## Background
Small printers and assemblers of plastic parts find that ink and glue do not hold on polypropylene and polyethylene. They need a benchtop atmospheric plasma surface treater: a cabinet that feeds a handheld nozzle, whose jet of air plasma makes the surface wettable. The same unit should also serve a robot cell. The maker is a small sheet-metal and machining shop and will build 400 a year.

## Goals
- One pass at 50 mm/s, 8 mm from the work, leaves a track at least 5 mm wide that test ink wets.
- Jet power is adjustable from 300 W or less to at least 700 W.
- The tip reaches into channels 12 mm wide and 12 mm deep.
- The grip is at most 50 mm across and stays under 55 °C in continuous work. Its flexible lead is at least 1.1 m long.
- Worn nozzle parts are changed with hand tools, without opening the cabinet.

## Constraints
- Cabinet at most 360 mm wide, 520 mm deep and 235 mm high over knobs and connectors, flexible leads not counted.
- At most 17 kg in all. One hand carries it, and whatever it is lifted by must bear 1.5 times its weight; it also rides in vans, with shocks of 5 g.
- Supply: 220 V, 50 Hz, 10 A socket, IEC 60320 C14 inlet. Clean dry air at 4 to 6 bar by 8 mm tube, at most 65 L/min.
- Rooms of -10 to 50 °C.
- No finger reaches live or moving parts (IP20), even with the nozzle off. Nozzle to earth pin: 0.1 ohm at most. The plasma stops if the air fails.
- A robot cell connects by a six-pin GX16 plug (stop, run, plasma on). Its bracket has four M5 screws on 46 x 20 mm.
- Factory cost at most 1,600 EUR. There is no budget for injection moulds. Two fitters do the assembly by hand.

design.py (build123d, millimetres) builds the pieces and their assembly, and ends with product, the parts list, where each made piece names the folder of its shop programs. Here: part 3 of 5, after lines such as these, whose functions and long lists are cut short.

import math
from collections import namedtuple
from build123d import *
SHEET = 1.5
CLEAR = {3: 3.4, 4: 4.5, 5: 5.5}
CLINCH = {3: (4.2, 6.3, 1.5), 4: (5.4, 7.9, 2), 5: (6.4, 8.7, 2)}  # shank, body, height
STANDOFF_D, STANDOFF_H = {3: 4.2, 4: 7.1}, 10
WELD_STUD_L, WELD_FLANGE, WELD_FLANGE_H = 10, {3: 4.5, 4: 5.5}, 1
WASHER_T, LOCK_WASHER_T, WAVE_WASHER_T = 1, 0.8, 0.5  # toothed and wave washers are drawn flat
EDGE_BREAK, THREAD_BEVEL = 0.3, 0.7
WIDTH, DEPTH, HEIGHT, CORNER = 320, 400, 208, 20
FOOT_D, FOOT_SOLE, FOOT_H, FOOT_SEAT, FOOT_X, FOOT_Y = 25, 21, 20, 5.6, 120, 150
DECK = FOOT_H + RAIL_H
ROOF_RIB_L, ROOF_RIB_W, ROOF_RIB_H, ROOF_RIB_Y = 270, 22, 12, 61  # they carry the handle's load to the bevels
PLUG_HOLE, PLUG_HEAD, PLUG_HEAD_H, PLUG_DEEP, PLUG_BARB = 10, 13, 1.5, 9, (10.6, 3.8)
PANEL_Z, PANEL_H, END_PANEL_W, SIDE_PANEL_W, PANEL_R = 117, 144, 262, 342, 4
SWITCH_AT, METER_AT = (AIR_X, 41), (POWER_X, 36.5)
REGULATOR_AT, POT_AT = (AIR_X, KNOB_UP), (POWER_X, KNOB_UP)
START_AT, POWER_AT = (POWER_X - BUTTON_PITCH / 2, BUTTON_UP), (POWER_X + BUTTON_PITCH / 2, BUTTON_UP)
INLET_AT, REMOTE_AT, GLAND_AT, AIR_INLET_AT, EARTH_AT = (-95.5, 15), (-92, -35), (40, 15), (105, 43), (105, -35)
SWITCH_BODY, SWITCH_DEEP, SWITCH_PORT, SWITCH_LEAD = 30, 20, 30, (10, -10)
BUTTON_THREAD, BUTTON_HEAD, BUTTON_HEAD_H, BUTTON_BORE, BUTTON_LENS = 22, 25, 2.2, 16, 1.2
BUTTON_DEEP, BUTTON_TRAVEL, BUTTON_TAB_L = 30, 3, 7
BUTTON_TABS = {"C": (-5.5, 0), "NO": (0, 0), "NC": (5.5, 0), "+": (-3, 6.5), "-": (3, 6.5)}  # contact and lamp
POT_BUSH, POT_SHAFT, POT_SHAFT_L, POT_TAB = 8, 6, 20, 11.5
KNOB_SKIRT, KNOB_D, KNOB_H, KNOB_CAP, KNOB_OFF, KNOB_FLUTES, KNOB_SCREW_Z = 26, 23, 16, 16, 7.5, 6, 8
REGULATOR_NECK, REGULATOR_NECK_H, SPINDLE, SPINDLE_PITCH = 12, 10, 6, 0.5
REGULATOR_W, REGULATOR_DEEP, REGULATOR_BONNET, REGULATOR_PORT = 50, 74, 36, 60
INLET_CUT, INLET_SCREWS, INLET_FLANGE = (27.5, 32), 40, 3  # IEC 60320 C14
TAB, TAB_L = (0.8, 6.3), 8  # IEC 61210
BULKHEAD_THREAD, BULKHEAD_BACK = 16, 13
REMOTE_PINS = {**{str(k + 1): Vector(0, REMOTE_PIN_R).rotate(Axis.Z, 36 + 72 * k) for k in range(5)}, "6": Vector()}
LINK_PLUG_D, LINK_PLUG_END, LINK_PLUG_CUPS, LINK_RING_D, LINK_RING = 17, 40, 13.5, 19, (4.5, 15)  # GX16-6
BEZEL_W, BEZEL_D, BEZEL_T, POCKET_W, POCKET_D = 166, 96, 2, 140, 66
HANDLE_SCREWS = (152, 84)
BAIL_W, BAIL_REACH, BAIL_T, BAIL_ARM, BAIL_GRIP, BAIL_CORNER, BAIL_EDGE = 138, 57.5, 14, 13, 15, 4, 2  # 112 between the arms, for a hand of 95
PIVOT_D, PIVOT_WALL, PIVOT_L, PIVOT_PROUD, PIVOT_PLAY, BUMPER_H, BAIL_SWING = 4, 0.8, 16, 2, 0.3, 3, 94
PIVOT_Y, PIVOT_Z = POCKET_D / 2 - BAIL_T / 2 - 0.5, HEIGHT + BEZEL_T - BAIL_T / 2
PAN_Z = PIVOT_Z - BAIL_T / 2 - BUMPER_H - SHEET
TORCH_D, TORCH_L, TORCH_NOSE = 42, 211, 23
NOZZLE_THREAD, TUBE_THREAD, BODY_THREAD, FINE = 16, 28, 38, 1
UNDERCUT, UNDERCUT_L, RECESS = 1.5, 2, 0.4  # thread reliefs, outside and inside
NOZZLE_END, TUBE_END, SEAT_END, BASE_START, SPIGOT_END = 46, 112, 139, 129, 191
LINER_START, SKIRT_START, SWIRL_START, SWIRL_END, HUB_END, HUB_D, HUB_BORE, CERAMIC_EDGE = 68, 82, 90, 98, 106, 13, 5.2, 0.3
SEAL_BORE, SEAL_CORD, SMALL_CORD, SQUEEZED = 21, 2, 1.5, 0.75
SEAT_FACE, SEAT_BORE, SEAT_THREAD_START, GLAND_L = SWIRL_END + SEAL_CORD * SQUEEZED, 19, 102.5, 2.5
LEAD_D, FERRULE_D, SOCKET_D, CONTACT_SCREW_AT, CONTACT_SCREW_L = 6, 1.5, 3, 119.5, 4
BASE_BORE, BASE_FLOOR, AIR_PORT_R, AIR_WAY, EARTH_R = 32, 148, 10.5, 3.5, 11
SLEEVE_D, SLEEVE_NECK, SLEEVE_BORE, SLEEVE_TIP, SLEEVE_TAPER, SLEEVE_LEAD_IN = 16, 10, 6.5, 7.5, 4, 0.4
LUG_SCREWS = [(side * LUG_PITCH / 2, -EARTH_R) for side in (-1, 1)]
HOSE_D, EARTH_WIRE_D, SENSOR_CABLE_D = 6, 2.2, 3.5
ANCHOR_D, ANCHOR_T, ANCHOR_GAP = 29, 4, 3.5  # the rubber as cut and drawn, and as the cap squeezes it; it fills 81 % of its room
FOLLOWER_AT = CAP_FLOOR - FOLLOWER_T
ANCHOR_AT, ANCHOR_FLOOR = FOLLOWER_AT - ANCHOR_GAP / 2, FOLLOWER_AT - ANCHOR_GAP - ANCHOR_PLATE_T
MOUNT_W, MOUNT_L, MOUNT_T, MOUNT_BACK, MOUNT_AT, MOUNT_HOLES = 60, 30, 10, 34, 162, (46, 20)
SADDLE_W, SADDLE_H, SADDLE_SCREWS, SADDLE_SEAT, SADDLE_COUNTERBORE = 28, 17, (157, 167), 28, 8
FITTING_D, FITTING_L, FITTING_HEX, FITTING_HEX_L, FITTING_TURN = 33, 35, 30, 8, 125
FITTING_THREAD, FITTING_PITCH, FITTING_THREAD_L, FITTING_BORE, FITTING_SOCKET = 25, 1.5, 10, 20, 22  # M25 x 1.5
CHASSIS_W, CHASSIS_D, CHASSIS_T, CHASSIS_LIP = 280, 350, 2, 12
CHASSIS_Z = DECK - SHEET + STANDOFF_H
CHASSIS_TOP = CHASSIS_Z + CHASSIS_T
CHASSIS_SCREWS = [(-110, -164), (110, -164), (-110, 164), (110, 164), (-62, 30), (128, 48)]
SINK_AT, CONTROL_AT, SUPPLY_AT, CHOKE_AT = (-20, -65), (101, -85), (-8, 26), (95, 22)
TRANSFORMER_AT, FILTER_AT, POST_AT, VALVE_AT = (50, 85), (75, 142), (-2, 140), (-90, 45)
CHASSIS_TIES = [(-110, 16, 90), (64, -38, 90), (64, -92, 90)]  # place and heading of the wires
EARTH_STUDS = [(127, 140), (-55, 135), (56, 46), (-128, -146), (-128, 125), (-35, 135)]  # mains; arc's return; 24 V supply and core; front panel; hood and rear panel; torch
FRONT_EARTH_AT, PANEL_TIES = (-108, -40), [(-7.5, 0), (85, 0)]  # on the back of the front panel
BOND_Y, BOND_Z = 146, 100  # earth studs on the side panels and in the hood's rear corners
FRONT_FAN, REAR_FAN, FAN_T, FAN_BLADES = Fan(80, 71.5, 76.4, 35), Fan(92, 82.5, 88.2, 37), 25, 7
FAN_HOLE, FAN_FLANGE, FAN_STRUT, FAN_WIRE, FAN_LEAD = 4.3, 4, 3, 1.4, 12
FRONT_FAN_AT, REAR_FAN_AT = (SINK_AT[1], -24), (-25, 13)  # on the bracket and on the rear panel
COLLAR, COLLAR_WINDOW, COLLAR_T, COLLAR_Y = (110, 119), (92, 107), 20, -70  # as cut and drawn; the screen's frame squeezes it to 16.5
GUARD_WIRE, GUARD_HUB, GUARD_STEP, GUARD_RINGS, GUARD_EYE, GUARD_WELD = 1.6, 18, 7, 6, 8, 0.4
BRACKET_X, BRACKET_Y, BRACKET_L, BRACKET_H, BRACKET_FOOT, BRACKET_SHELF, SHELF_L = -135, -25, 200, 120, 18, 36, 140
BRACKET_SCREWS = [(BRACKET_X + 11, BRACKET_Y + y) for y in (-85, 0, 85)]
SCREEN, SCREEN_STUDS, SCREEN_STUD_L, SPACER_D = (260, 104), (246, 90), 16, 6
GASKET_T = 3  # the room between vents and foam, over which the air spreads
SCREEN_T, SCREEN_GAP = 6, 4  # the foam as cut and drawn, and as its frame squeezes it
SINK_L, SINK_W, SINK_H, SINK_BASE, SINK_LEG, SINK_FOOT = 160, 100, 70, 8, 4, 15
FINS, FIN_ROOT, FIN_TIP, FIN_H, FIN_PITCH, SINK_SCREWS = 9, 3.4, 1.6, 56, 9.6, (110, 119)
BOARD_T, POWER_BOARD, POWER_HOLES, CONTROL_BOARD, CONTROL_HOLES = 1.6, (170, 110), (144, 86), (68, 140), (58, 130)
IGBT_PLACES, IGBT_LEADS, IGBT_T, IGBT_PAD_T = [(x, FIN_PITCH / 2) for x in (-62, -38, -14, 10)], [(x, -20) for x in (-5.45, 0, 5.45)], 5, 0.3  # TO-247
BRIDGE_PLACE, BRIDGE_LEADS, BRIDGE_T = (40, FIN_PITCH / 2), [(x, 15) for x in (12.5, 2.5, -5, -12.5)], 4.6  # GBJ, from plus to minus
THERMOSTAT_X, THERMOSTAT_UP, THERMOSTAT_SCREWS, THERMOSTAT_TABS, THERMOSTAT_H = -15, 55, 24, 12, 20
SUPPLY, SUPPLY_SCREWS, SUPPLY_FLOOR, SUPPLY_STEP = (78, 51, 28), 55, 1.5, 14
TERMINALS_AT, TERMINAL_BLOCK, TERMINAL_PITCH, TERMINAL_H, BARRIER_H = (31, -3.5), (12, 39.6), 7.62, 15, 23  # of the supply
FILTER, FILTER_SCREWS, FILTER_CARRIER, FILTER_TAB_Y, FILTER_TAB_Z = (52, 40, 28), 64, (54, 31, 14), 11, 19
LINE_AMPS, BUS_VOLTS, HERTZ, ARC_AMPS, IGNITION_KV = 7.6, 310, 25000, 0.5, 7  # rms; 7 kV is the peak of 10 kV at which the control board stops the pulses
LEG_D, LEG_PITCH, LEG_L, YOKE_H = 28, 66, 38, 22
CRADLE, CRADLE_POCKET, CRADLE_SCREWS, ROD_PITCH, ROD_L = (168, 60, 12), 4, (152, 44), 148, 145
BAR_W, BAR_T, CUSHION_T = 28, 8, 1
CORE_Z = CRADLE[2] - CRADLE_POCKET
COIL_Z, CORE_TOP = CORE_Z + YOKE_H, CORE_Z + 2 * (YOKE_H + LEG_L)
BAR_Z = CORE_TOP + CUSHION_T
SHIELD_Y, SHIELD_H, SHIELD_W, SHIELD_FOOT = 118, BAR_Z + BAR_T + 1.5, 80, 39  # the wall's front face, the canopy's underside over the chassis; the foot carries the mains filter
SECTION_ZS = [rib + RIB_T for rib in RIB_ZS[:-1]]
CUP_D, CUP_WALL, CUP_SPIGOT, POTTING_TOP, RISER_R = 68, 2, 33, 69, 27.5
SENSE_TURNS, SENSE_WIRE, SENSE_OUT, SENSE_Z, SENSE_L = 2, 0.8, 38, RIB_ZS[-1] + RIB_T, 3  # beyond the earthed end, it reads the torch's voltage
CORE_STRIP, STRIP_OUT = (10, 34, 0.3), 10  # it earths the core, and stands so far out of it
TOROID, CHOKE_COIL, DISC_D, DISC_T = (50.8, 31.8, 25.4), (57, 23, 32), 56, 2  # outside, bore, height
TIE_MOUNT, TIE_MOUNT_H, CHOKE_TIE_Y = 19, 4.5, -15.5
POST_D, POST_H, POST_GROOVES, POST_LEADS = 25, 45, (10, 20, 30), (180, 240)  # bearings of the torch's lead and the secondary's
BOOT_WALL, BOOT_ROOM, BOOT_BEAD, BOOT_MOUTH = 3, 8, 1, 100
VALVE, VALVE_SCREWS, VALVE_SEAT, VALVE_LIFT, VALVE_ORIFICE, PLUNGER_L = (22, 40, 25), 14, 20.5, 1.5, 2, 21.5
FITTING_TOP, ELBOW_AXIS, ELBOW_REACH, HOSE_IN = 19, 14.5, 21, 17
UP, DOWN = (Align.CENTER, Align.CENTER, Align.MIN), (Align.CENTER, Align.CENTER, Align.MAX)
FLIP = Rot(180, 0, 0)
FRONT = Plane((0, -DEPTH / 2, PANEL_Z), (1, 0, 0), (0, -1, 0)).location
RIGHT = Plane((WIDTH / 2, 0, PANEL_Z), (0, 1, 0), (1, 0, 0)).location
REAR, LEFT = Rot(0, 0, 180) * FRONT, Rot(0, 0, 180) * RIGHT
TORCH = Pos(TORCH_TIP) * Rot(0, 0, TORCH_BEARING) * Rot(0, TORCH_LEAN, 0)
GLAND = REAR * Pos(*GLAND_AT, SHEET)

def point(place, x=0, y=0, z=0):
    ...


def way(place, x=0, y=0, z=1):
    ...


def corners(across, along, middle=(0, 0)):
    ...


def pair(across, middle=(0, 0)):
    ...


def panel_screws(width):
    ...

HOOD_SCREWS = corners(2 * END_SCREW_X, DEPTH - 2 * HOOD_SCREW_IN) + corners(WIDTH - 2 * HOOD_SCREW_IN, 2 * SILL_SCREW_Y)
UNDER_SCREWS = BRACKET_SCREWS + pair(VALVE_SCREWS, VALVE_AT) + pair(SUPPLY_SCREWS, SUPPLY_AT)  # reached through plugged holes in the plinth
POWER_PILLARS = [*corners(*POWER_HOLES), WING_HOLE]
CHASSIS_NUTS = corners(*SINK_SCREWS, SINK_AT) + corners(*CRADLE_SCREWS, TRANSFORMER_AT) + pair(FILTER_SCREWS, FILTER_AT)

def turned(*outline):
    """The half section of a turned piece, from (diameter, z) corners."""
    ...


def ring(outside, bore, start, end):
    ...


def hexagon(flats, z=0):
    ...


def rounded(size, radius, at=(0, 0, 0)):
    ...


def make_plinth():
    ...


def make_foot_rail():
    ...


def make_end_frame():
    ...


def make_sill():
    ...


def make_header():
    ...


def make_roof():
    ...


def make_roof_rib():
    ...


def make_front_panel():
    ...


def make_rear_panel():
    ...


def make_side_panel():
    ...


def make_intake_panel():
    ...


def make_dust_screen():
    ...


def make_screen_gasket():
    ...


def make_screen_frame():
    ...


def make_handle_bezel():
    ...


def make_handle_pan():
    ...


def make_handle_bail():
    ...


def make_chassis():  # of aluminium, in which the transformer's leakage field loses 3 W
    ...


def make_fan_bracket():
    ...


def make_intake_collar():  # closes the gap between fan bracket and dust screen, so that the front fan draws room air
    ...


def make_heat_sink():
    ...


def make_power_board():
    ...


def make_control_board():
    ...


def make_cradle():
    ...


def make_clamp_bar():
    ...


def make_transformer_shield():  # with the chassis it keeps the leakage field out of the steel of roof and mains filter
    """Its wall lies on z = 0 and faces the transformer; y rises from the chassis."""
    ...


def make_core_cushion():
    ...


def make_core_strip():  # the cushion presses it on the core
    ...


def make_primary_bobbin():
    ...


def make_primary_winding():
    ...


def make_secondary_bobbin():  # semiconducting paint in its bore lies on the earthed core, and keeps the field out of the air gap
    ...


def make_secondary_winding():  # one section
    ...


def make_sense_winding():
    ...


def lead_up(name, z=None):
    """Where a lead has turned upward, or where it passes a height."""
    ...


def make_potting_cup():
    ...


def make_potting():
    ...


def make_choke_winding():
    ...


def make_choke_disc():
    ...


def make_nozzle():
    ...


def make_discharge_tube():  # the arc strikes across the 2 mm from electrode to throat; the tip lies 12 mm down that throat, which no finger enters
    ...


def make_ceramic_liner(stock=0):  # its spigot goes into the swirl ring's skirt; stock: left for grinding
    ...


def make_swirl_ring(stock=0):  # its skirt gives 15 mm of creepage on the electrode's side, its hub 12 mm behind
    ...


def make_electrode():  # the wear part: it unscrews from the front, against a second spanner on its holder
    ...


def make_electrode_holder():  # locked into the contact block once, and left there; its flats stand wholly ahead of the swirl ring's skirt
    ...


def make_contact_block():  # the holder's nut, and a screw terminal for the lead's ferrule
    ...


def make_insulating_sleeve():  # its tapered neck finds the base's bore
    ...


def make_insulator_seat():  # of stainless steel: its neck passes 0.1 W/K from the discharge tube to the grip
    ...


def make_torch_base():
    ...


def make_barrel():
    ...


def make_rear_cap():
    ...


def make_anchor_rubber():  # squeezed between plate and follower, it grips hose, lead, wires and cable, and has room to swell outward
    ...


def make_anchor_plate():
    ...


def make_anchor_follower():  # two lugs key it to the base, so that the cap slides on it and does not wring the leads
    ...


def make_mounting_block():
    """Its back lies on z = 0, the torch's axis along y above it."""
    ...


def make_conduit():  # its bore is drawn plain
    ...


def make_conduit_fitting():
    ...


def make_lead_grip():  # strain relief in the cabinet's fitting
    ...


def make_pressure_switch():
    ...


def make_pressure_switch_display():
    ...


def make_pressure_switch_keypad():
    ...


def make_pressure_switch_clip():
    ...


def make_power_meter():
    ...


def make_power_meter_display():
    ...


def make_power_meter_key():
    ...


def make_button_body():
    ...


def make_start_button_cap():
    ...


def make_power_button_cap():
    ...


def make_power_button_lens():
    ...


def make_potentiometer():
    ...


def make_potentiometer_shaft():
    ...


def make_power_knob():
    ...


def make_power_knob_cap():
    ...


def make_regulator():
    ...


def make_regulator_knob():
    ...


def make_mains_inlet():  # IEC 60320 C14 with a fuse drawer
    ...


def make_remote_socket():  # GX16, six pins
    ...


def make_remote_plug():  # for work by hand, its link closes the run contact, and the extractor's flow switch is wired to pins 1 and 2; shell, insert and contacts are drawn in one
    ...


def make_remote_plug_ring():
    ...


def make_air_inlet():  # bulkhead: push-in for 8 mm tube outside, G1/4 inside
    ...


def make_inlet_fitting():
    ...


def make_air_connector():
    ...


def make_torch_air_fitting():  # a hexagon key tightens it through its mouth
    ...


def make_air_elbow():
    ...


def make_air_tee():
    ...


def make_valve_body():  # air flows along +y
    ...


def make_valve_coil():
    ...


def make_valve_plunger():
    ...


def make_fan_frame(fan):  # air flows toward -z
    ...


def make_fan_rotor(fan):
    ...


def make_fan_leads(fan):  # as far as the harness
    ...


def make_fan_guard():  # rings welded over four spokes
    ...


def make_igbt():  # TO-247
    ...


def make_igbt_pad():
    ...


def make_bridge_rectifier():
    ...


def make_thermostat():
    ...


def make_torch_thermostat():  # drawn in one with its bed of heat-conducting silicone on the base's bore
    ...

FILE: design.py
def make_power_supply():
    length, width, height = SUPPLY
    with BuildPart() as supply:
        Box(length, width, SUPPLY_FLOOR, align=UP)
        with Locations((-SUPPLY_STEP / 2, 0)):
            Box(length - SUPPLY_STEP, width, height, align=UP)
        with Locations(TERMINALS_AT):  # an insulating block with five screws between barriers
            Box(*TERMINAL_BLOCK, TERMINAL_H, align=UP)
            with GridLocations(0, TERMINAL_PITCH, 1, 6):
                Box(TERMINAL_BLOCK[0], 1.5, BARRIER_H, align=UP)
            with GridLocations(0, TERMINAL_PITCH, 1, 5):
                Cylinder(2.6, TERMINAL_H + 2.5, align=UP)
        with Locations((*TERMINALS_AT, BARRIER_H)):  # terminal cover
            Box(*TERMINAL_BLOCK, 1.2, align=UP)
        with Locations((-SUPPLY_STEP / 2, 0, height)):
            with GridLocations(8, 8, 6, 4):
                Cylinder(2.5, 2, mode=Mode.SUBTRACT)
        with Locations(*pair(SUPPLY_SCREWS)):
            Cylinder(3 / 2, 3.5, align=UP, mode=Mode.SUBTRACT)
    return supply.part


def make_mains_filter():
    with BuildPart() as can:
        extrude(rounded(FILTER, 3), FILTER[2])
        fillet(can.edges().group_by(Axis.Z)[-1], 1.5)
        with BuildSketch():
            SlotCenterToCenter(FILTER_SCREWS, 12)
            with Locations(*pair(FILTER_SCREWS)):
                Circle(CLEAR[4] / 2, mode=Mode.SUBTRACT)
        extrude(amount=1)
        with Locations((0, 0, FILTER_TAB_Z)):
            Box(*FILTER_CARRIER, mode=Mode.SUBTRACT)
    return can.part


def make_mains_filter_carrier():  # insulates the two lines from the can
    with BuildPart() as carrier:
        Box(*FILTER_CARRIER)
        with GridLocations(0, 2 * FILTER_TAB_Y, 1, 2):
            Box(FILTER_CARRIER[0], *TAB, mode=Mode.SUBTRACT)
    return carrier.part


def make_mains_filter_line():  # from tab to tab, without its choke and capacitors
    with BuildPart() as line:
        Box(FILTER_CARRIER[0] + 2 * TAB_L, *TAB)
        chamfer(line.edges().filter_by(Axis.Y), 0.8)
    return line.part


def make_ferrite_core():
    with BuildPart() as core:
        with BuildSketch():
            SlotCenterToCenter(LEG_PITCH, LEG_D)
        extrude(amount=YOKE_H)
        with Locations(*pair(LEG_PITCH)):
            Cylinder(LEG_D / 2, YOKE_H + LEG_L, align=UP)
    return core.part


def make_choke_core():
    with BuildPart() as core:
        revolve(ring(*TOROID[:2], -TOROID[2] / 2, TOROID[2] / 2))
    return core.part


def make_terminal_post():  # carries the joint of the high-voltage leads
    with BuildPart() as post:
        Cylinder(POST_D / 2, POST_H, align=UP)
        for z in POST_GROOVES:
            revolve(turned((POST_D, z), (POST_D, z + 5), (POST_D - 7, z + 4), (POST_D - 7, z + 1)), mode=Mode.SUBTRACT)
        with Locations((0, 0, 0), (0, 0, POST_H)):
            Cylinder(4 / 2, 20, mode=Mode.SUBTRACT)
    return post.part


def make_post_boot():  # its bead sits in the post's top groove, and the leads leave by its mouth, toward x
    outside, hem, ceiling = POST_D + 2 * BOOT_WALL, POST_GROOVES[-1] + 2, POST_H + BOOT_ROOM
    with BuildPart() as boot:
        skirt = turned((outside, hem), (outside, ceiling), (POST_D, ceiling), (POST_D, hem + 3), (POST_D - 2 * BOOT_BEAD, hem + 2.5), (POST_D, hem))
        revolve(Rot(0, 0, BOOT_MOUTH / 2) * skirt, revolution_arc=360 - BOOT_MOUTH)
        revolve(ring(outside, 0, ceiling, ceiling + BOOT_WALL))
        fillet(boot.edges().sort_by(Axis.Z)[-1], 2)
    return boot.part


def make_tie_mount():
    with BuildPart() as mount:
        extrude(rounded((TIE_MOUNT, TIE_MOUNT), 1.5), 1.5)
        extrude(rounded((9, 9), 1), TIE_MOUNT_H)
        with Locations((0, 0, 1.5)):
            for turn in (0, 90):
                Box(TIE_MOUNT, 4, 1.8, align=UP, rotation=(0, 0, turn), mode=Mode.SUBTRACT)
    return mount.part


# Bought: feet, seals and fasteners


def make_rubber_foot():
    with BuildPart() as foot:
        Cone(FOOT_SOLE / 2, FOOT_D / 2, FOOT_H, align=DOWN)
        fillet(foot.edges().group_by(Axis.Z)[0], 2)
        Hole(5.3 / 2)
        revolve(ring(11, 0, -FOOT_H, -FOOT_SEAT), mode=Mode.SUBTRACT)
        add(make_foot_washer(), mode=Mode.SUBTRACT)
    return foot.part


def make_foot_washer():  # moulded in
    with BuildPart(mode=Mode.PRIVATE) as washer:
        revolve(ring(12.6, 5.3, -FOOT_SEAT, 1 - FOOT_SEAT))
    return washer.part


def make_bumper():
    with BuildPart() as bumper:
        Cone(8.4 / 2, 10 / 2, BUMPER_H, align=DOWN)
    return bumper.part


def make_hole_plug():
    barb, barb_z = PLUG_BARB
    with BuildPart() as plug:
        Cylinder(PLUG_HEAD / 2, PLUG_HEAD_H, align=UP)
        chamfer(plug.edges().sort_by(Axis.Z)[-1], EDGE_BREAK)
        revolve(turned((7.8, 0), (PLUG_HOLE - 0.1, 0), (PLUG_HOLE - 0.1, -SHEET), (barb, -barb_z), (PLUG_HOLE - 1.1, -PLUG_DEEP), (7.8, -PLUG_DEEP)))
        with Locations((0, 0, -0.8)):  # four fingers
            for turn in (0, 90):
                Box(PLUG_HEAD, 1.4, PLUG_DEEP, align=DOWN, rotation=(0, 0, turn), mode=Mode.SUBTRACT)
    return plug.part


def make_o_ring(bore, cord):
    with BuildPart() as seal:
        Torus((bore + cord) / 2, cord / 2)
    return seal.part


def shank(d, length):
    tip = 0.12 * d
    return turned((0, 0), (0, -length), (d - 2 * tip, -length), (d, tip - length), (d, 0))


def make_button_screw(d, length):  # ISO 7380
    head, high, key = 1.9 * d, 0.55 * d, {3: 2, 4: 2.5}[d]
    with BuildPart() as screw:
        with BuildSketch(Plane.XZ):
            with BuildLine():
                Polyline((0.6 * key, high), (0, high), (0, 0), (head / 2, 0), (head / 2, 0.15 * high))
                RadiusArc((0.6 * key, high), (head / 2, 0.15 * high), 1.1 * d)
            make_face()
        revolve()
        revolve(shank(d, length))
        extrude(hexagon(key, high), -0.65 * high, mode=Mode.SUBTRACT)
    return screw.part


def make_cap_screw(d, length):  # ISO 4762
    with BuildPart() as screw:
        Cylinder({4: 7, 5: 8.5}[d] / 2, d, align=UP)
        chamfer(screw.edges().sort_by(Axis.Z)[-1], 0.1 * d)
        revolve(shank(d, length))
        extrude(hexagon(d - 1, d), -0.55 * d, mode=Mode.SUBTRACT)
    return screw.part


def make_pan_screw(length):  # ISO 7045 M3
    with BuildPart() as screw:
        Cylinder(5.6 / 2, 2.4, align=UP)
        fillet(screw.edges().sort_by(Axis.Z)[-1], 1.2)
        revolve(shank(3, length))
        with Locations((0, 0, 2.4)):
            Box(3, 0.7, 2.8, mode=Mode.SUBTRACT)
            Box(0.7, 3, 2.8, mode=Mode.SUBTRACT)
    return screw.part


def make_countersunk_screw(length):  # ISO 10642 M3
    with BuildPart() as screw:
        Cone(3 / 2, 6.72 / 2, 1.86, align=DOWN)
        revolve(shank(3, length))
        extrude(hexagon(2), -1.3, mode=Mode.SUBTRACT)
    return screw.part


def make_set_screw(length):  # ISO 4026 M3
    with BuildPart() as screw:
        revolve(shank(3, length))
        extrude(hexagon(1.5), -1.6, mode=Mode.SUBTRACT)
    return screw.part


def make_pin(d, start, end):
    with BuildPart() as pin:
        revolve(ring(d, 0, start, end))
        chamfer(pin.edges().filter_by(GeomType.CIRCLE), EDGE_BREAK)
    return pin.part


def make_spring_pin():  # ISO 8752; 0.4 to 0.6 over size until it is driven in, with its slot away from the load
    with BuildPart() as pin:
        Cylinder(PIVOT_D / 2, PIVOT_L, align=DOWN)
        chamfer(pin.edges().filter_by(GeomType.CIRCLE), 0.75, PIVOT_WALL / 2)
        Hole(PIVOT_D / 2 - PIVOT_WALL)
        Box(0.48, PIVOT_D, PIVOT_L, align=(Align.CENTER, Align.MAX, Align.MAX), mode=Mode.SUBTRACT)
    return pin.part


def make_weld_stud(d, length):  # ISO 13918 PT
    with BuildPart() as stud:
        Cylinder(WELD_FLANGE[d] / 2, WELD_FLANGE_H, align=UP)
        Cylinder(d / 2, length, align=UP)
        chamfer(stud.edges().sort_by(Axis.Z)[-1], EDGE_BREAK)
    return stud.part


def make_nut(d, flats, height, collar=0):  # collar: the height over a nylon insert
    with BuildPart() as nut:
        Cylinder(0.58 * flats, height, align=UP)
        chamfer(nut.edges().filter_by(GeomType.CIRCLE), min(0.07 * flats, height / 4))
        extrude(hexagon(flats), height, mode=Mode.INTERSECT)
        if collar:
            revolve(turned((0, height), (0.94 * flats, height), (0.8 * flats, collar), (0, collar)))
        Hole(d / 2)
    return nut.part


def make_washer(bore, outside, thickness):
    with BuildPart() as washer:
        revolve(ring(outside, bore, 0, thickness))
    return washer.part


def make_clinch_nut(d):
    neck, body, height = CLINCH[d]
    with BuildPart() as nut:
        revolve(turned((d, -0.9), (neck, -0.9), (neck, 0), (body, 0), (body, height), (d, height)))
    return nut.part


def make_clinch_standoff(d):
    with BuildPart() as standoff:
        revolve(ring(STANDOFF_D[d], d, 0, STANDOFF_H))
    return standoff.part


def make_board_pillar():
    with BuildPart() as pillar:
        Cylinder(6.5 / 2, STANDOFF_H, align=UP)
        chamfer(pillar.edges().filter_by(GeomType.CIRCLE), 0.44)
        extrude(Rot(0, 0, 30) * hexagon(5.5), STANDOFF_H, mode=Mode.INTERSECT)
        revolve(shank(3, 6))
        revolve(ring(3, 2.35, -0.75, 0), mode=Mode.SUBTRACT)
        revolve(ring(3, 0, STANDOFF_H - 6, STANDOFF_H), mode=Mode.SUBTRACT)
    return pillar.part


def placed(places, z=0, on=Location(), turn=Location()):
    return [on * Pos(x, y, z) * turn for x, y in places]


# Where the modules sit
WALLS = [(FRONT, END_PANEL_W), (REAR, END_PANEL_W), (RIGHT, SIDE_PANEL_W), (LEFT, SIDE_PANEL_W)]
PANEL_FIXINGS = [place for wall, width in WALLS for place in placed(panel_screws(width), on=wall)]
FEET = corners(2 * FOOT_X, 2 * FOOT_Y)
SWITCH, METER, START, POWER = placed((SWITCH_AT, METER_AT, START_AT, POWER_AT), SHEET, FRONT)
REGULATOR, POT = placed((REGULATOR_AT, POT_AT), 0, FRONT)
KNOB = POT * Pos(0, 0, KNOB_OFF)
INLET = REAR * Pos(*INLET_AT, SHEET)
REMOTE, AIR_INLET, EARTH = placed((REMOTE_AT, AIR_INLET_AT, EARTH_AT), 0, REAR)
SINK, CONTROL, SUPPLY_UNIT, CHOKE, TRANSFORMER, POST, VALVE_UNIT = placed((SINK_AT, CONTROL_AT, SUPPLY_AT, CHOKE_AT, TRANSFORMER_AT, POST_AT, VALVE_AT), CHASSIS_TOP)
SHIELD, FILTER_UNIT = Plane((FILTER_AT[0], SHIELD_Y + SHEET, CHASSIS_TOP), (1, 0, 0), (0, -1, 0)).location, Pos(*FILTER_AT, CHASSIS_TOP + SHEET)
SINK_TOP = SINK * Pos(0, 0, SINK_H)
SEMICONDUCTOR_SEATS = placed(IGBT_PLACES, IGBT_PAD_T + IGBT_T, SINK_TOP) + placed([BRIDGE_PLACE], BRIDGE_T, SINK_TOP)
THERMOSTAT = SINK * Pos(THERMOSTAT_X, SINK_W / 2, THERMOSTAT_UP) * Rot(-90, 0, 0)
BRACKET = Plane((BRACKET_X, 0, PANEL_Z), (0, 1, 0), (1, 0, 0)).location
FANS = [place * Rot(0, 180, 0) for place in (BRACKET * Pos(*FRONT_FAN_AT, SHEET + FAN_T) * Rot(0, 0, 90), REAR * Pos(REAR_FAN_AT))]
FAN_HOLES, GUARD_HOLES = corners(FRONT_FAN.pitch, FRONT_FAN.pitch, FRONT_FAN_AT), corners(REAR_FAN.pitch, REAR_FAN.pitch, REAR_FAN_AT)
SCREENS = [wall * FLIP for wall in (RIGHT, LEFT)]
SCREEN_FIXINGS = [place for screen in SCREENS for place in placed(corners(*SCREEN_STUDS), on=screen)]
SECONDARY, PRIMARY = placed(pair(LEG_PITCH), COIL_Z, TRANSFORMER)
CHOKE_H = CHOKE_COIL[2] + 2 * DISC_T
STUDS = placed(EARTH_STUDS, CHASSIS_Z)
WELD_STUDS = [
    FRONT * Pos(FRONT_EARTH_AT) * FLIP,
    *[Plane((side * (WIDTH - CORNER) / 2, (DEPTH - CORNER) / 2, BOND_Z), (0, 0, 1), (-side, -1, 0)).offset(SHEET).location for side in (1, -1)],
    *[Plane((side * WIDTH / 2, BOND_Y, BOND_Z), (0, 0, 1), (-side, 0, 0)).location for side in (1, -1)],
]
EARTH_SEATS = [place * Pos(0, 0, WELD_FLANGE_H) for place in WELD_STUDS] + [place * Pos(0, 0, CHASSIS_T) for place in STUDS] + [EARTH * Pos(0, 0, SHEET)]
TORCH_LUGS = placed(LUG_SCREWS, BASE_FLOOR, TORCH)
PANEL_MOUNTS = placed(PANEL_TIES, 0, FRONT, FLIP)
STRIP_END = TRANSFORMER * Pos(0, -LEG_D / 2 - STRIP_OUT, CORE_TOP)
ELBOWS = [
    Plane(point(REGULATOR, -REGULATOR_W / 2, 0, -REGULATOR_PORT), (0, 0, 1), (-1, 0, 0)).location,
    Plane(point(REGULATOR, REGULATOR_W / 2, 0, -REGULATOR_PORT), (0, 0, 1), (1, 0, 0)).location,
    Plane(point(VALVE_UNIT, 0, -VALVE[1] / 2, VALVE[2] / 2), (0, 0, 1), (0, -1, 0)).location,
]
TEE = Plane(point(VALVE_UNIT, 0, VALVE[1] / 2, VALVE[2] / 2), (0, 0, 1), (0, 1, 0)).location
INLET_FITTING = AIR_INLET * Pos(0, 0, -BULKHEAD_BACK) * FLIP
SWITCH_FITTING, TORCH_FITTING = SWITCH * Pos(0, 0, -SWITCH_PORT) * FLIP, TORCH * Pos(0, AIR_PORT_R, BASE_FLOOR)
MOUNT = TORCH * Plane((MOUNT_BACK, 0, MOUNT_AT), (0, -1, 0), (-1, 0, 0)).location
PIVOT = Pos(0, PIVOT_Y, PIVOT_Z)
TERMINALS = {name: (0, (k - 2) * TERMINAL_PITCH) for k, name in enumerate(("+V", "-V", "PE", "N", "L"))}


if __name__ == "__main__":
    foot_rail, end_frame, sill, header, roof_rib = make_foot_rail(), make_end_frame(), make_sill(), make_header(), make_roof_rib()
    dust_screen, screen_gasket, screen_frame = make_dust_screen(), make_screen_gasket(), make_screen_frame()
    screen_stud, screen_spacer = make_weld_stud(3, SCREEN_STUD_L), make_washer(3.2, SPACER_D, GASKET_T + SCREEN_GAP - WELD_FLANGE_H)
    section, choke_disc, ferrite_core, tie_mount = make_secondary_winding(), make_choke_disc(), make_ferrite_core(), make_tie_mount()
    foot, bumper, hole_plug, fitting, filter_line = make_rubber_foot(), make_bumper(), make_hole_plug(), make_conduit_fitting(), make_mains_filter_line()
    igbt, igbt_pad, elbow, foot_washer = make_igbt(), make_igbt_pad(), make_air_elbow(), make_foot_washer()

    clinch3, clinch4, clinch5, standoff3, standoff4 = make_clinch_nut(3), make_clinch_nut(4), make_clinch_nut(5), make_clinch_standoff(3), make_clinch_standoff(4)
    button3x6, button4x6, button4x8, button4x10, button4x12, button4x16 = make_button_screw(3, 6), *[make_button_screw(4, length) for length in (6, 8, 10, 12, 16)]
    cap4x12, cap4x20, cap5x12 = make_cap_screw(4, 12), make_cap_screw(4, 20), make_cap_screw(5, 12)
    pan3x5, pan3x6, pan3x12, sunk3x10 = make_pan_screw(5), make_pan_screw(6), make_pan_screw(12), make_countersunk_screw(10)
    nut3, nut4, nut16, nut22 = make_nut(3, 5.5, 2.4), make_nut(4, 7, 3.2), make_nut(16, 19, 2.5), make_nut(BUTTON_THREAD, 26, 2.5)
    lock_nut3, lock_nut4, lock_nut5 = make_nut(3, 5.5, 2.4, 4), make_nut(4, 7, 3.2, 5), make_nut(5, 8, 4.7, 6.2)
    toothed3, toothed4, wave3, washer5 = make_washer(3.2, 6, LOCK_WASHER_T), make_washer(4.3, 8, LOCK_WASHER_T), make_washer(3.2, 7, WAVE_WASHER_T), make_washer(5.3, 10, WASHER_T)
    pillar, pivot_pin, stud, weld_stud, tie_rod = make_board_pillar(), make_spring_pin(), make_pin(4, 0, 16), make_weld_stud(4, WELD_STUD_L), make_pin(5, -ROD_L, 0)

    assembly = Compound(children=[
        Pos(0, 0, DECK - SHEET) * make_plinth(),  # Plinth-1
        *[Pos(0, y, FOOT_H) * foot_rail for y in (-FOOT_Y, FOOT_Y)],  # Foot rail
        *[place * clinch5 for place in placed(FEET, FOOT_H + SHEET)],  # Foot nut
        *[place * foot for place in placed(FEET, FOOT_H)],  # Rubber foot
        *[place * foot_washer for place in placed(FEET, FOOT_H)],  # Foot washer
        *[place * cap5x12 for place in placed(FEET, FOOT_H - FOOT_SEAT, turn=FLIP)],  # Foot screw
        *[place * standoff4 for place in placed(CHASSIS_SCREWS, DECK - SHEET)],  # Chassis standoff
        *[place * hole_plug for place in placed(UNDER_SCREWS, DECK - SHEET, turn=FLIP)],  # Hole plug

        *[wall * end_frame for wall in (FRONT, REAR)],  # End frame
        *[wall * sill for wall in (RIGHT, LEFT)],  # Sill
        *[wall * header for wall in (RIGHT, LEFT)],  # Header
        Pos(0, 0, HEIGHT - SHEET) * make_roof(),  # Roof-1
        *[Pos(0, y, HEIGHT - SHEET) * FLIP * roof_rib for y in (-ROOF_RIB_Y, ROOF_RIB_Y)],  # Roof rib
        *[place * Pos(0, 0, -SHEET) * FLIP * clinch3 for place in PANEL_FIXINGS],  # Panel nut
        *[place * clinch4 for place in placed(HOOD_SCREWS, DECK + SHEET)],  # Hood nut
        *[place * button4x6 for place in placed(HOOD_SCREWS, DECK - SHEET, turn=FLIP)],  # Hood screw
        FRONT * make_front_panel(),  # Front panel-1
        REAR * make_rear_panel(),  # Rear panel-1
        RIGHT * make_side_panel(),  # Side panel-1
        LEFT * make_intake_panel(),  # Intake panel-1
        *[place * Pos(0, 0, SHEET) * button3x6 for place in PANEL_FIXINGS],  # Panel screw
        *[place * screen_stud for place in SCREEN_FIXINGS],  # Screen stud
        *[place * Pos(0, 0, WELD_FLANGE_H) * screen_spacer for place in SCREEN_FIXINGS],  # Screen spacer
        *[place * screen_gasket for place in SCREENS],  # Screen gasket
        *[place * Pos(0, 0, GASKET_T + (SCREEN_GAP - SCREEN_T) / 2) * dust_screen for place in SCREENS],  # Dust screen
        *[place * Pos(0, 0, GASKET_T + SCREEN_GAP) * screen_frame for place in SCREENS],  # Screen frame
        *[place * Pos(0, 0, GASKET_T + SCREEN_GAP + SHEET) * lock_nut3 for place in SCREEN_FIXINGS],  # Screen nut

        Pos(0, 0, HEIGHT) * make_handle_bezel(),  # Handle bezel-1
        Pos(0, 0, PAN_Z) * make_handle_pan(),  # Handle pan-1
        PIVOT * make_handle_bail(),  # Handle bail-1
        *[PIVOT * Rot(0, turn, 0) * Pos(0, 0, POCKET_W / 2 + SHEET + PIVOT_PROUD) * Rot(0, 0, 180) * pivot_pin for turn in (90, -90)],  # Handle pin
        *[place * bumper for place in placed(pair(BAIL_W - 3 * BAIL_ARM, (0, PIVOT_Y - BAIL_REACH + BAIL_GRIP / 2)), PAN_Z + SHEET, turn=FLIP)],  # Bumper
        *[place * button4x12 for place in placed(corners(*HANDLE_SCREWS), HEIGHT + BEZEL_T)],  # Handle screw
        *[place * lock_nut4 for place in placed(corners(*HANDLE_SCREWS), HEIGHT - 2 * SHEET, turn=FLIP)],  # Handle nut

        SWITCH * make_pressure_switch(),  # Pressure switch-1
        SWITCH * make_pressure_switch_display(),  # Pressure switch display-1
        SWITCH * make_pressure_switch_keypad(),  # Pressure switch keypad-1
        SWITCH * Pos(0, 0, -SHEET) * make_pressure_switch_clip(),  # Pressure switch clip-1
        METER * make_power_meter(),  # Power meter-1
        METER * make_power_meter_display(),  # Power meter display-1
        METER * make_power_meter_key(),  # Power meter key-1
        START * make_button_body(),  # Start button-1
        START * make_start_button_cap(),  # Start button cap-1
        POWER * make_button_body(),  # Power button-1
        POWER * make_power_button_lens(),  # Power button lens-1
        POWER * make_power_button_cap(),  # Power button cap-1
        *[place * Pos(0, 0, -SHEET) * FLIP * nut22 for place in (START, POWER)],  # Button nut
        POT * make_potentiometer(),  # Potentiometer-1
        POT * make_potentiometer_shaft(),  # Potentiometer shaft-1
        POT * Pos(0, 0, SHEET) * make_nut(POT_BUSH, 11, 2.5),  # Potentiometer nut-1
        KNOB * make_power_knob(),  # Power knob-1
        KNOB * make_power_knob_cap(),  # Power knob cap-1
        KNOB * Pos(0, -POT_SHAFT / 2 - 6, KNOB_SCREW_Z) * Rot(90, 0, 0) * make_set_screw(6),  # Knob set screw-1
        REGULATOR * make_regulator(),  # Regulator-1
        REGULATOR * make_regulator_knob(),  # Regulator knob-1
        REGULATOR * Pos(0, 0, SHEET) * make_nut(REGULATOR_NECK, 17, 4),  # Regulator nut-1

        INLET * make_mains_inlet(),  # Mains inlet-1
        *[place * sunk3x10 for place in placed(pair(INLET_SCREWS), INLET_FLANGE, INLET)],  # Inlet screw
        *[place * nut3 for place in placed(pair(INLET_SCREWS), -SHEET, INLET, FLIP)],  # Inlet nut
        REMOTE * make_remote_socket(),  # Remote socket-1
        REMOTE * make_remote_plug(),  # Remote plug-1
        REMOTE * make_remote_plug_ring(),  # Remote plug ring-1
        AIR_INLET * make_air_inlet(),  # Air inlet-1
        *[place * Pos(0, 0, SHEET) * nut16 for place in (REMOTE, AIR_INLET)],  # Bulkhead nut
        *[place * stud for place in STUDS],  # Earth stud
        EARTH * FLIP * button4x16,  # Bonding screw-1
        *[place * weld_stud for place in WELD_STUDS],  # Weld stud
        *[place * toothed4 for place in EARTH_SEATS],  # Earth washer
        *[place * Pos(0, 0, LOCK_WASHER_T) * nut4 for place in EARTH_SEATS],  # Earth nut

        Pos(0, 0, CHASSIS_Z) * make_chassis(),  # Chassis-1
        *[place * clinch4 for place in placed(CHASSIS_NUTS, CHASSIS_Z, turn=FLIP)],  # Chassis nut
        *[place * button4x8 for place in placed(CHASSIS_SCREWS, CHASSIS_TOP)],  # Chassis screw
        BRACKET * make_fan_bracket(),  # Fan bracket-1
        *[place * clinch4 for place in placed(BRACKET_SCREWS, CHASSIS_TOP + SHEET)],  # Bracket nut
        *[place * button4x6 for place in placed(BRACKET_SCREWS, CHASSIS_Z, turn=FLIP)],  # Bracket screw
        *[place * clinch4 for place in placed(FAN_HOLES, 0, BRACKET, FLIP)],  # Fan nut
        Pos(BRACKET_X, COLLAR_Y, CHASSIS_TOP + COLLAR[1] / 2) * Rot(90, -90, 0) * make_intake_collar(),  # Intake collar-1
        FANS[0] * make_fan_frame(FRONT_FAN),  # Fan frame-1
        FANS[0] * make_fan_rotor(FRONT_FAN),  # Fan rotor-1
        FANS[0] * make_fan_leads(FRONT_FAN),  # Fan leads-1
        FANS[1] * make_fan_frame(REAR_FAN),  # Rear fan frame-1
        FANS[1] * make_fan_rotor(REAR_FAN),  # Rear fan rotor-1
        FANS[1] * make_fan_leads(REAR_FAN),  # Rear fan leads-1
        *[place * button4x10 for place in placed(FAN_HOLES, SHEET + FAN_FLANGE, BRACKET)],  # Fan screw
        REAR * Pos(*REAR_FAN_AT, SHEET) * make_fan_guard(),  # Fan guard-1
        *[place * button4x16 for place in placed(GUARD_HOLES, SHEET + GUARD_WIRE, REAR)],  # Guard screw
        *[place * lock_nut4 for place in placed(GUARD_HOLES, -FAN_FLANGE, REAR, FLIP)],  # Guard nut

        SINK * make_heat_sink(),  # Heat sink-1
        *[place * button4x10 for place in placed(corners(*SINK_SCREWS), SINK_LEG, SINK)],  # Sink screw
        *[place * igbt_pad for place in placed(IGBT_PLACES, 0, SINK_TOP)],  # IGBT pad
        *[place * igbt for place in placed(IGBT_PLACES, IGBT_PAD_T, SINK_TOP)],  # IGBT
        SINK_TOP * Pos(BRIDGE_PLACE) * make_bridge_rectifier(),  # Bridge rectifier-1
        *[place * wave3 for place in SEMICONDUCTOR_SEATS],  # Semiconductor washer
        *[place * Pos(0, 0, WAVE_WASHER_T) * pan3x12 for place in SEMICONDUCTOR_SEATS],  # Semiconductor screw
        THERMOSTAT * make_thermostat(),  # Thermostat-1
        *[place * pan3x6 for place in placed(pair(THERMOSTAT_SCREWS), 0.7, THERMOSTAT)],  # Thermostat screw
        *[place * pillar for place in placed(POWER_PILLARS, 0, SINK_TOP)],  # Board pillar
        SINK_TOP * Pos(0, 0, STANDOFF_H) * make_power_board(),  # Power board-1
        *[place * standoff3 for place in placed(corners(*CONTROL_HOLES), -CHASSIS_T, CONTROL)],  # Board standoff
        CONTROL * Pos(0, 0, STANDOFF_H - CHASSIS_T) * make_control_board(),  # Control board-1
        *[place * pan3x6 for place in placed(POWER_PILLARS, STANDOFF_H + BOARD_T, SINK_TOP) + placed(corners(*CONTROL_HOLES), STANDOFF_H - CHASSIS_T + BOARD_T, CONTROL)],  # Board screw
        SUPPLY_UNIT * make_power_supply(),  # Power supply-1
        *[place * pan3x5 for place in placed(pair(SUPPLY_SCREWS), -CHASSIS_T, SUPPLY_UNIT, FLIP)],  # Supply screw
        FILTER_UNIT * make_mains_filter(),  # Mains filter-1
        FILTER_UNIT * Pos(0, 0, FILTER_TAB_Z) * make_mains_filter_carrier(),  # Mains filter carrier-1
        *[FILTER_UNIT * Pos(0, y, FILTER_TAB_Z) * filter_line for y in (-FILTER_TAB_Y, FILTER_TAB_Y)],  # Mains filter line
        *[place * button4x8 for place in placed(pair(FILTER_SCREWS), 1, FILTER_UNIT)],  # Filter screw

        TRANSFORMER * make_cradle(),  # Cradle-1
        *[place * cap4x20 for place in placed(corners(*CRADLE_SCREWS), CRADLE[2], TRANSFORMER)],  # Cradle screw
        *[TRANSFORMER * place * ferrite_core for place in (Pos(0, 0, CORE_Z), Pos(0, 0, CORE_TOP) * FLIP)],  # Ferrite core
        PRIMARY * make_primary_bobbin(),  # Primary bobbin-1
        PRIMARY * make_primary_winding(),  # Primary winding-1
        SECONDARY * make_secondary_bobbin(),  # Secondary bobbin-1
        *[SECONDARY * Pos(0, 0, z) * section for z in SECTION_ZS],  # Secondary winding
        SECONDARY * Pos(0, 0, SENSE_Z) * make_sense_winding(),  # Sense winding-1
        SECONDARY * make_potting_cup(),  # Potting cup-1
        SECONDARY * make_potting(),  # Potting-1
        STRIP_END * Pos(0, CORE_STRIP[1] / 2) * make_core_strip(),  # Core strip-1
        TRANSFORMER * Pos(0, 0, CORE_TOP) * make_core_cushion(),  # Core cushion-1
        TRANSFORMER * Pos(0, 0, BAR_Z) * make_clamp_bar(),  # Clamp bar-1
        *[place * tie_rod for place in placed(pair(ROD_PITCH), ROD_L + 1, TRANSFORMER)],  # Tie rod
        *[place * washer5 for place in placed(pair(ROD_PITCH), BAR_Z + BAR_T, TRANSFORMER)],  # Tie rod washer
        *[place * lock_nut5 for place in placed(pair(ROD_PITCH), BAR_Z + BAR_T + WASHER_T, TRANSFORMER)],  # Tie rod nut
        SHIELD * make_transformer_shield(),  # Transformer shield-1
        POST * make_terminal_post(),  # Terminal post-1
        POST * Pos(0, 0, -CHASSIS_T) * make_pin(4, 0, 10),  # Post stud-1
        POST * Pos(0, 0, POST_H) * make_washer(4.3, 9, WAVE_WASHER_T),  # Post washer-1
        POST * Pos(0, 0, POST_H + WAVE_WASHER_T) * button4x8,  # Post screw-1
        POST * Rot(0, 0, sum(POST_LEADS) / 2) * make_post_boot(),  # Post boot-1
        CHOKE * Pos(0, 0, CHOKE_H / 2) * make_choke_core(),  # Choke core-1
        CHOKE * Pos(0, 0, CHOKE_H / 2) * make_choke_winding(),  # Choke winding-1
        *[CHOKE * Pos(0, 0, z) * choke_disc for z in (0, CHOKE_H - DISC_T)],  # Choke disc
        CHOKE * Pos(0, 0, DISC_T) * make_washer(5.3, 10, CHOKE_COIL[2]),  # Choke spacer-1
        CHOKE * Pos(0, 0, CHOKE_H) * washer5,  # Choke washer-1
        CHOKE * Pos(0, 0, CHOKE_H + WASHER_T) * make_cap_screw(5, 45),  # Choke screw-1
        CHOKE * Pos(0, 0, -CHASSIS_T) * FLIP * clinch5,  # Choke nut-1
        CHOKE * Pos(0, CHOKE_TIE_Y, CHOKE_H) * tie_mount,  # Tie mount-1
        PANEL_MOUNTS[0] * tie_mount,  # Tie mount-2
        PANEL_MOUNTS[1] * tie_mount,  # Tie mount-3

        VALVE_UNIT * make_valve_body(),  # Valve body-1
        VALVE_UNIT * make_valve_coil(),  # Valve coil-1
        VALVE_UNIT * make_valve_plunger(),  # Valve plunger-1
        *[place * button4x8 for place in placed(pair(VALVE_SCREWS), -CHASSIS_T, VALVE_UNIT, FLIP)],  # Valve screw
        *[place * elbow for place in ELBOWS],  # Air elbow
        TEE * make_air_tee(),  # Air tee-1
        INLET_FITTING * make_inlet_fitting(),  # Inlet fitting-1
        SWITCH_FITTING * make_air_connector(),  # Air connector-1
        TORCH_FITTING * make_torch_air_fitting(),  # Torch air fitting-1

        Location() * make_conduit(),  # Conduit-1
        *[place * fitting for place in (GLAND, TORCH * Pos(0, 0, TORCH_L) * Rot(0, 0, FITTING_TURN))],  # Conduit fitting
        GLAND * Pos(0, 0, -SHEET) * FLIP * make_nut(FITTING_THREAD, 30, 3.5),  # Fitting nut-1
        GLAND * make_lead_grip(),  # Lead grip-1

        TORCH * make_nozzle(),  # Nozzle-1
        TORCH * make_discharge_tube(),  # Discharge tube-1
        TORCH * make_ceramic_liner(),  # Ceramic liner-1
        TORCH * make_swirl_ring(),  # Swirl ring-1
        TORCH * make_electrode(),  # Electrode-1
        TORCH * make_electrode_holder(),  # Electrode holder-1
        TORCH * Pos(0, 0, SWIRL_START - WAVE_WASHER_T) * make_washer(5.3, 10, WAVE_WASHER_T),  # Electrode washer-1
        TORCH * make_contact_block(),  # Contact block-1
        TORCH * Pos(FERRULE_D / 2 + CONTACT_SCREW_L, 0, CONTACT_SCREW_AT) * Rot(0, 90, 0) * make_set_screw(CONTACT_SCREW_L),  # Contact screw-1
        TORCH * make_insulating_sleeve(),  # Insulating sleeve-1
        TORCH * make_insulator_seat(),  # Insulator seat-1
        TORCH * make_torch_base(),  # Torch base-1
        TORCH * make_barrel(),  # Barrel-1
        TORCH * make_rear_cap(),  # Rear cap-1
        TORCH * Pos(0, 0, ANCHOR_AT - ANCHOR_T / 2) * make_anchor_rubber(),  # Anchor rubber-1
        TORCH * Pos(0, 0, ANCHOR_FLOOR) * make_anchor_plate(),  # Anchor plate-1
        TORCH * Pos(0, 0, FOLLOWER_AT) * make_anchor_follower(),  # Anchor follower-1
        TORCH * make_torch_thermostat(),  # Torch thermostat-1
        TORCH * Pos(0, 0, (SWIRL_END + SEAT_FACE) / 2) * make_o_ring(SEAL_BORE, SEAL_CORD),  # Swirl ring seal-1
        TORCH * Pos(0, 0, BASE_START - SMALL_CORD * SQUEEZED / 2) * make_o_ring(SLEEVE_NECK, SMALL_CORD),  # Sleeve seal-1
        TORCH * Pos(0, 0, SEAT_END - GLAND_L / 2) * make_o_ring(TUBE_THREAD - UNDERCUT, SMALL_CORD),  # Seat seal-1
        *[place * toothed3 for place in TORCH_LUGS],  # Torch earth washer
        *[place * Pos(0, 0, LOCK_WASHER_T) * pan3x6 for place in TORCH_LUGS],  # Torch earth screw
        MOUNT * make_mounting_block(),  # Mounting block-1
        *[TORCH * Pos(SADDLE_SEAT, 0, z) * Rot(0, 90, 0) * cap4x12 for z in SADDLE_SCREWS],  # Saddle screw
    ])

    def made(folder, material, finish, *threads):
        return {"folder": folder, "material": material, "finish": finish, **({"threads": list(threads)} if threads else {})}

    def unit(name, material, finish, grams, *threads):
        return {"bought": name, "material": material, "finish": finish, "grams": grams, **({"threads": list(threads)} if threads else {})}

    def standard(name, *pieces, **more):
        return {piece: {"bought": name, **more} for piece in pieces}

    def male(d, pitch, start, end, on=Location()):
        return {"male": True, "d": d, "pitch": pitch, "from": point(on, z=start), "to": point(on, z=end)}

    def female(*sizes):
        return {**male(*sizes), "male": False}

    def each(piece, count, first=1):
        return [f"{piece}-{k}" for k in range(first, first + count)]

    def put(copies, source, travel=30):
        return {"put": [copies] if isinstance(copies, str) else copies, "from": source, "travel": travel}

    def led(copies, *moves):
        return {"put": [copies] if isinstance(copies, str) else copies, "path": list(moves)}

    def group(name, first, *steps):
        return {"group": name, "steps": [{"put": [first]}, *steps]}

    def end(copy, by, place, out=None, **more):
        return {"on": copy, "by": by, "at": point(place), "out": out or way(place), **more}

    def tabs(copy, by, place, out, pins, **more):
        """An end whose wires go to terminals of their own, at (x, y) on a place."""
        points = {name: point(place, *at) for name, at in pins.items()}
        return {"on": copy, "by": by, "at": sum(points.values(), Vector()) / len(points), "out": out, "pins": points, **more}

    def button(copy, place, *names):
        return tabs(copy, "solder", place * Pos(0, 0, -BUTTON_DEEP - BUTTON_TAB_L), aft, {name: BUTTON_TABS[name] for name in names})

    def supply(*names):
        return tabs("Power supply-1", "fork M3", SUPPLY_UNIT * Pos(*TERMINALS_AT, TERMINAL_H), east, {name: TERMINALS[name] for name in names}, row=above)

    def filter_side(side):
        return tabs("Mains filter carrier-1", "flag 6.3", FILTER_UNIT * Pos(side * (FILTER_CARRIER[0] + TAB_L) / 2, 0, FILTER_TAB_Z + 3), above, {"L": (0, -FILTER_TAB_Y), "N": (0, FILTER_TAB_Y)})

    def earth(number, out, **more):
        return end(f"Earth stud-{number}", "ring M4", STUDS[number - 1] * Pos(0, 0, CHASSIS_T), out, row=above, **more)

    def post_lug(bearing, **more):
        return end("Terminal post-1", "ring M4", POST * Pos(0, 0, POST_H), way(Rot(0, 0, bearing), *east), row=above, **more)

    def panel_plug(harness, out):
        return {"by": "Mini-Fit 2x3", "at": (30, -138, 96), "out": out, "row": east, "mates": f"{harness}.plug", "after": "@front"}

    def bond(number, out):
        return end(f"Weld stud-{number}", "ring M4", EARTH_SEATS[number - 1], out, row=way(EARTH_SEATS[number - 1]))

    def bond_steps(number):
        return [put(f"{piece}-{number}", way(WELD_STUDS[number - 1])) for piece in ("Weld stud", "Earth washer", "Earth nut")]

    def torch_lug(number, turn):
        seat = TORCH_LUGS[number - 1]
        return end(f"Torch earth screw-{number}", "ring M3", seat, way(seat * Rot(0, 0, turn), *aft), row=behind)

    def socket(board, reference, **more):
        return {"board": f"{board} board-1", "ref": reference, **more}

    def fan_lead(copy, place, fan):
        return end(copy, "lead", place * Pos(0, -fan.size / 2 - FAN_LEAD, FAN_WIRE / 2), way(place, *fore), row=way(place, *west), pitch=FAN_WIRE)

    def heat_plug(harness, out):
        return {"by": "JST SM 2", "at": (-62, 84, 96), "out": out, "row": east, "mates": f"{harness}.plug", "after": "Lead grip-1"}

    def plug_cups(*names):
        return tabs("Remote plug-1", "solder", REMOTE * Pos(0, 0, LINK_PLUG_CUPS), aft, {name: REMOTE_PINS[name] for name in names})

    def chassis_tie(number, across=4):
        x, y, heading = CHASSIS_TIES[number]
        return {"tie": "Chassis-1", "at": (x, y, CHASSIS_TOP + across / 2), "along": way(Rot(0, 0, heading), *west)}

    def panel_tie(number, across):
        return {"tie": f"Tie mount-{number}", "at": point(PANEL_MOUNTS[number - 2], z=TIE_MOUNT_H + across / 2), "along": below}

    def cast_in(name):
        return {"by": "Potting-1", "at": point(SECONDARY * lead_up(name, POTTING_TOP - 0.5)), "along": above}

    def covered(cover, *via):
        return {"via": list(via), "cover": cover}

    def mouth(place, angle):
        return place * Pos(0, 0, ELBOW_AXIS) * Rot(0, angle, 0) * Pos(0, 0, ELBOW_REACH)

    def hose(start, finish):
        return {"kind": "PU hose 6x4", "d": HOSE_D, "from": start, "to": finish}

    def high_voltage(start, finish, screened=""):
        return {"kind": f"1x0.75 {screened}silicone high-voltage cable, 30 kV", "d": LEAD_D, "from": start, "to": finish, "cores": [["HV", "1", "1", "red", ARC_AMPS]]}

    def meter_cable(start, first, finish, second):
        return {"kind": "2x0.25 cable", "d": 4.2, "from": start, "to": finish, "cores": [[*core, 0.01] for core in zip(("METER1", "METER2"), first, second, ("white", "grey"))]}

    def nut_owner(place):
        x, y, z = place.position
        if abs(y) > 1:
            return f"End frame-{1 + (y > 0)}"
        return f"{'Header' if z > PANEL_Z else 'Sill'}-{1 + (x < 0)}"

    black, blue, anodised = "#2b2b30 paint", "#58aaf0 paint", "#1e1f24 anodised aluminium"

    above, below, east, west, fore, aft = (0, 0, 1), (0, 0, -1), (1, 0, 0), (-1, 0, 0), (0, -1, 0), (0, 1, 0)
    behind, ahead = way(TORCH), -way(TORCH)
    pressure_switch = "digital pressure switch 24 V DC, -1 to 1 bar, proof 5 bar, NPN output with window mode, with panel adapter"
    mains_filter = "mains EMI filter 250 V 10 A, chassis mount, 6.3 mm tabs"
    meter = "AC power meter 80-260 V, 10 A by current transformer, LCD, snap-in 84 x 43"
    start_button = "panel push button 22 mm, latching, flush cap 16, 5 A"
    power_button = "panel push button 22 mm, latching, flush cap 13, 5 A 250 V, ring lit by 220 V"
    potentiometer = "rotary potentiometer 24 mm, 10k linear, round shaft 20, M8"
    knob = "fluted control knob 26 x 16 with aluminium cap, 6 mm shaft"
    regulator = "precision air regulator G1/4, 0.05 to 2 bar, inlet to 10 bar, panel mount M12x1"
    valve = f"solenoid valve 2/2, G1/4, 24 V DC 3 W, closed at rest, orifice {VALVE_ORIFICE}, NBR seat"
    front_fan, rear_fan = "axial fan 80 x 80 x 25, 24 V, 64 m3/h", "axial fan 92 x 92 x 25, 24 V, 87 m3/h"
    remote_plug = "GX aviation connector, 16 mm cable plug, 6 contacts, 125 V, 5 A"
    rubber_foot = "rubber foot 25 x 20, screw hole M5, 14 kg"
    switch_parts = ["Pressure switch-1", "Pressure switch display-1", "Pressure switch keypad-1"]
    frame_nuts = [(f"Panel nut-{k + 1}", nut_owner(place), -way(place)) for k, place in enumerate(PANEL_FIXINGS)]
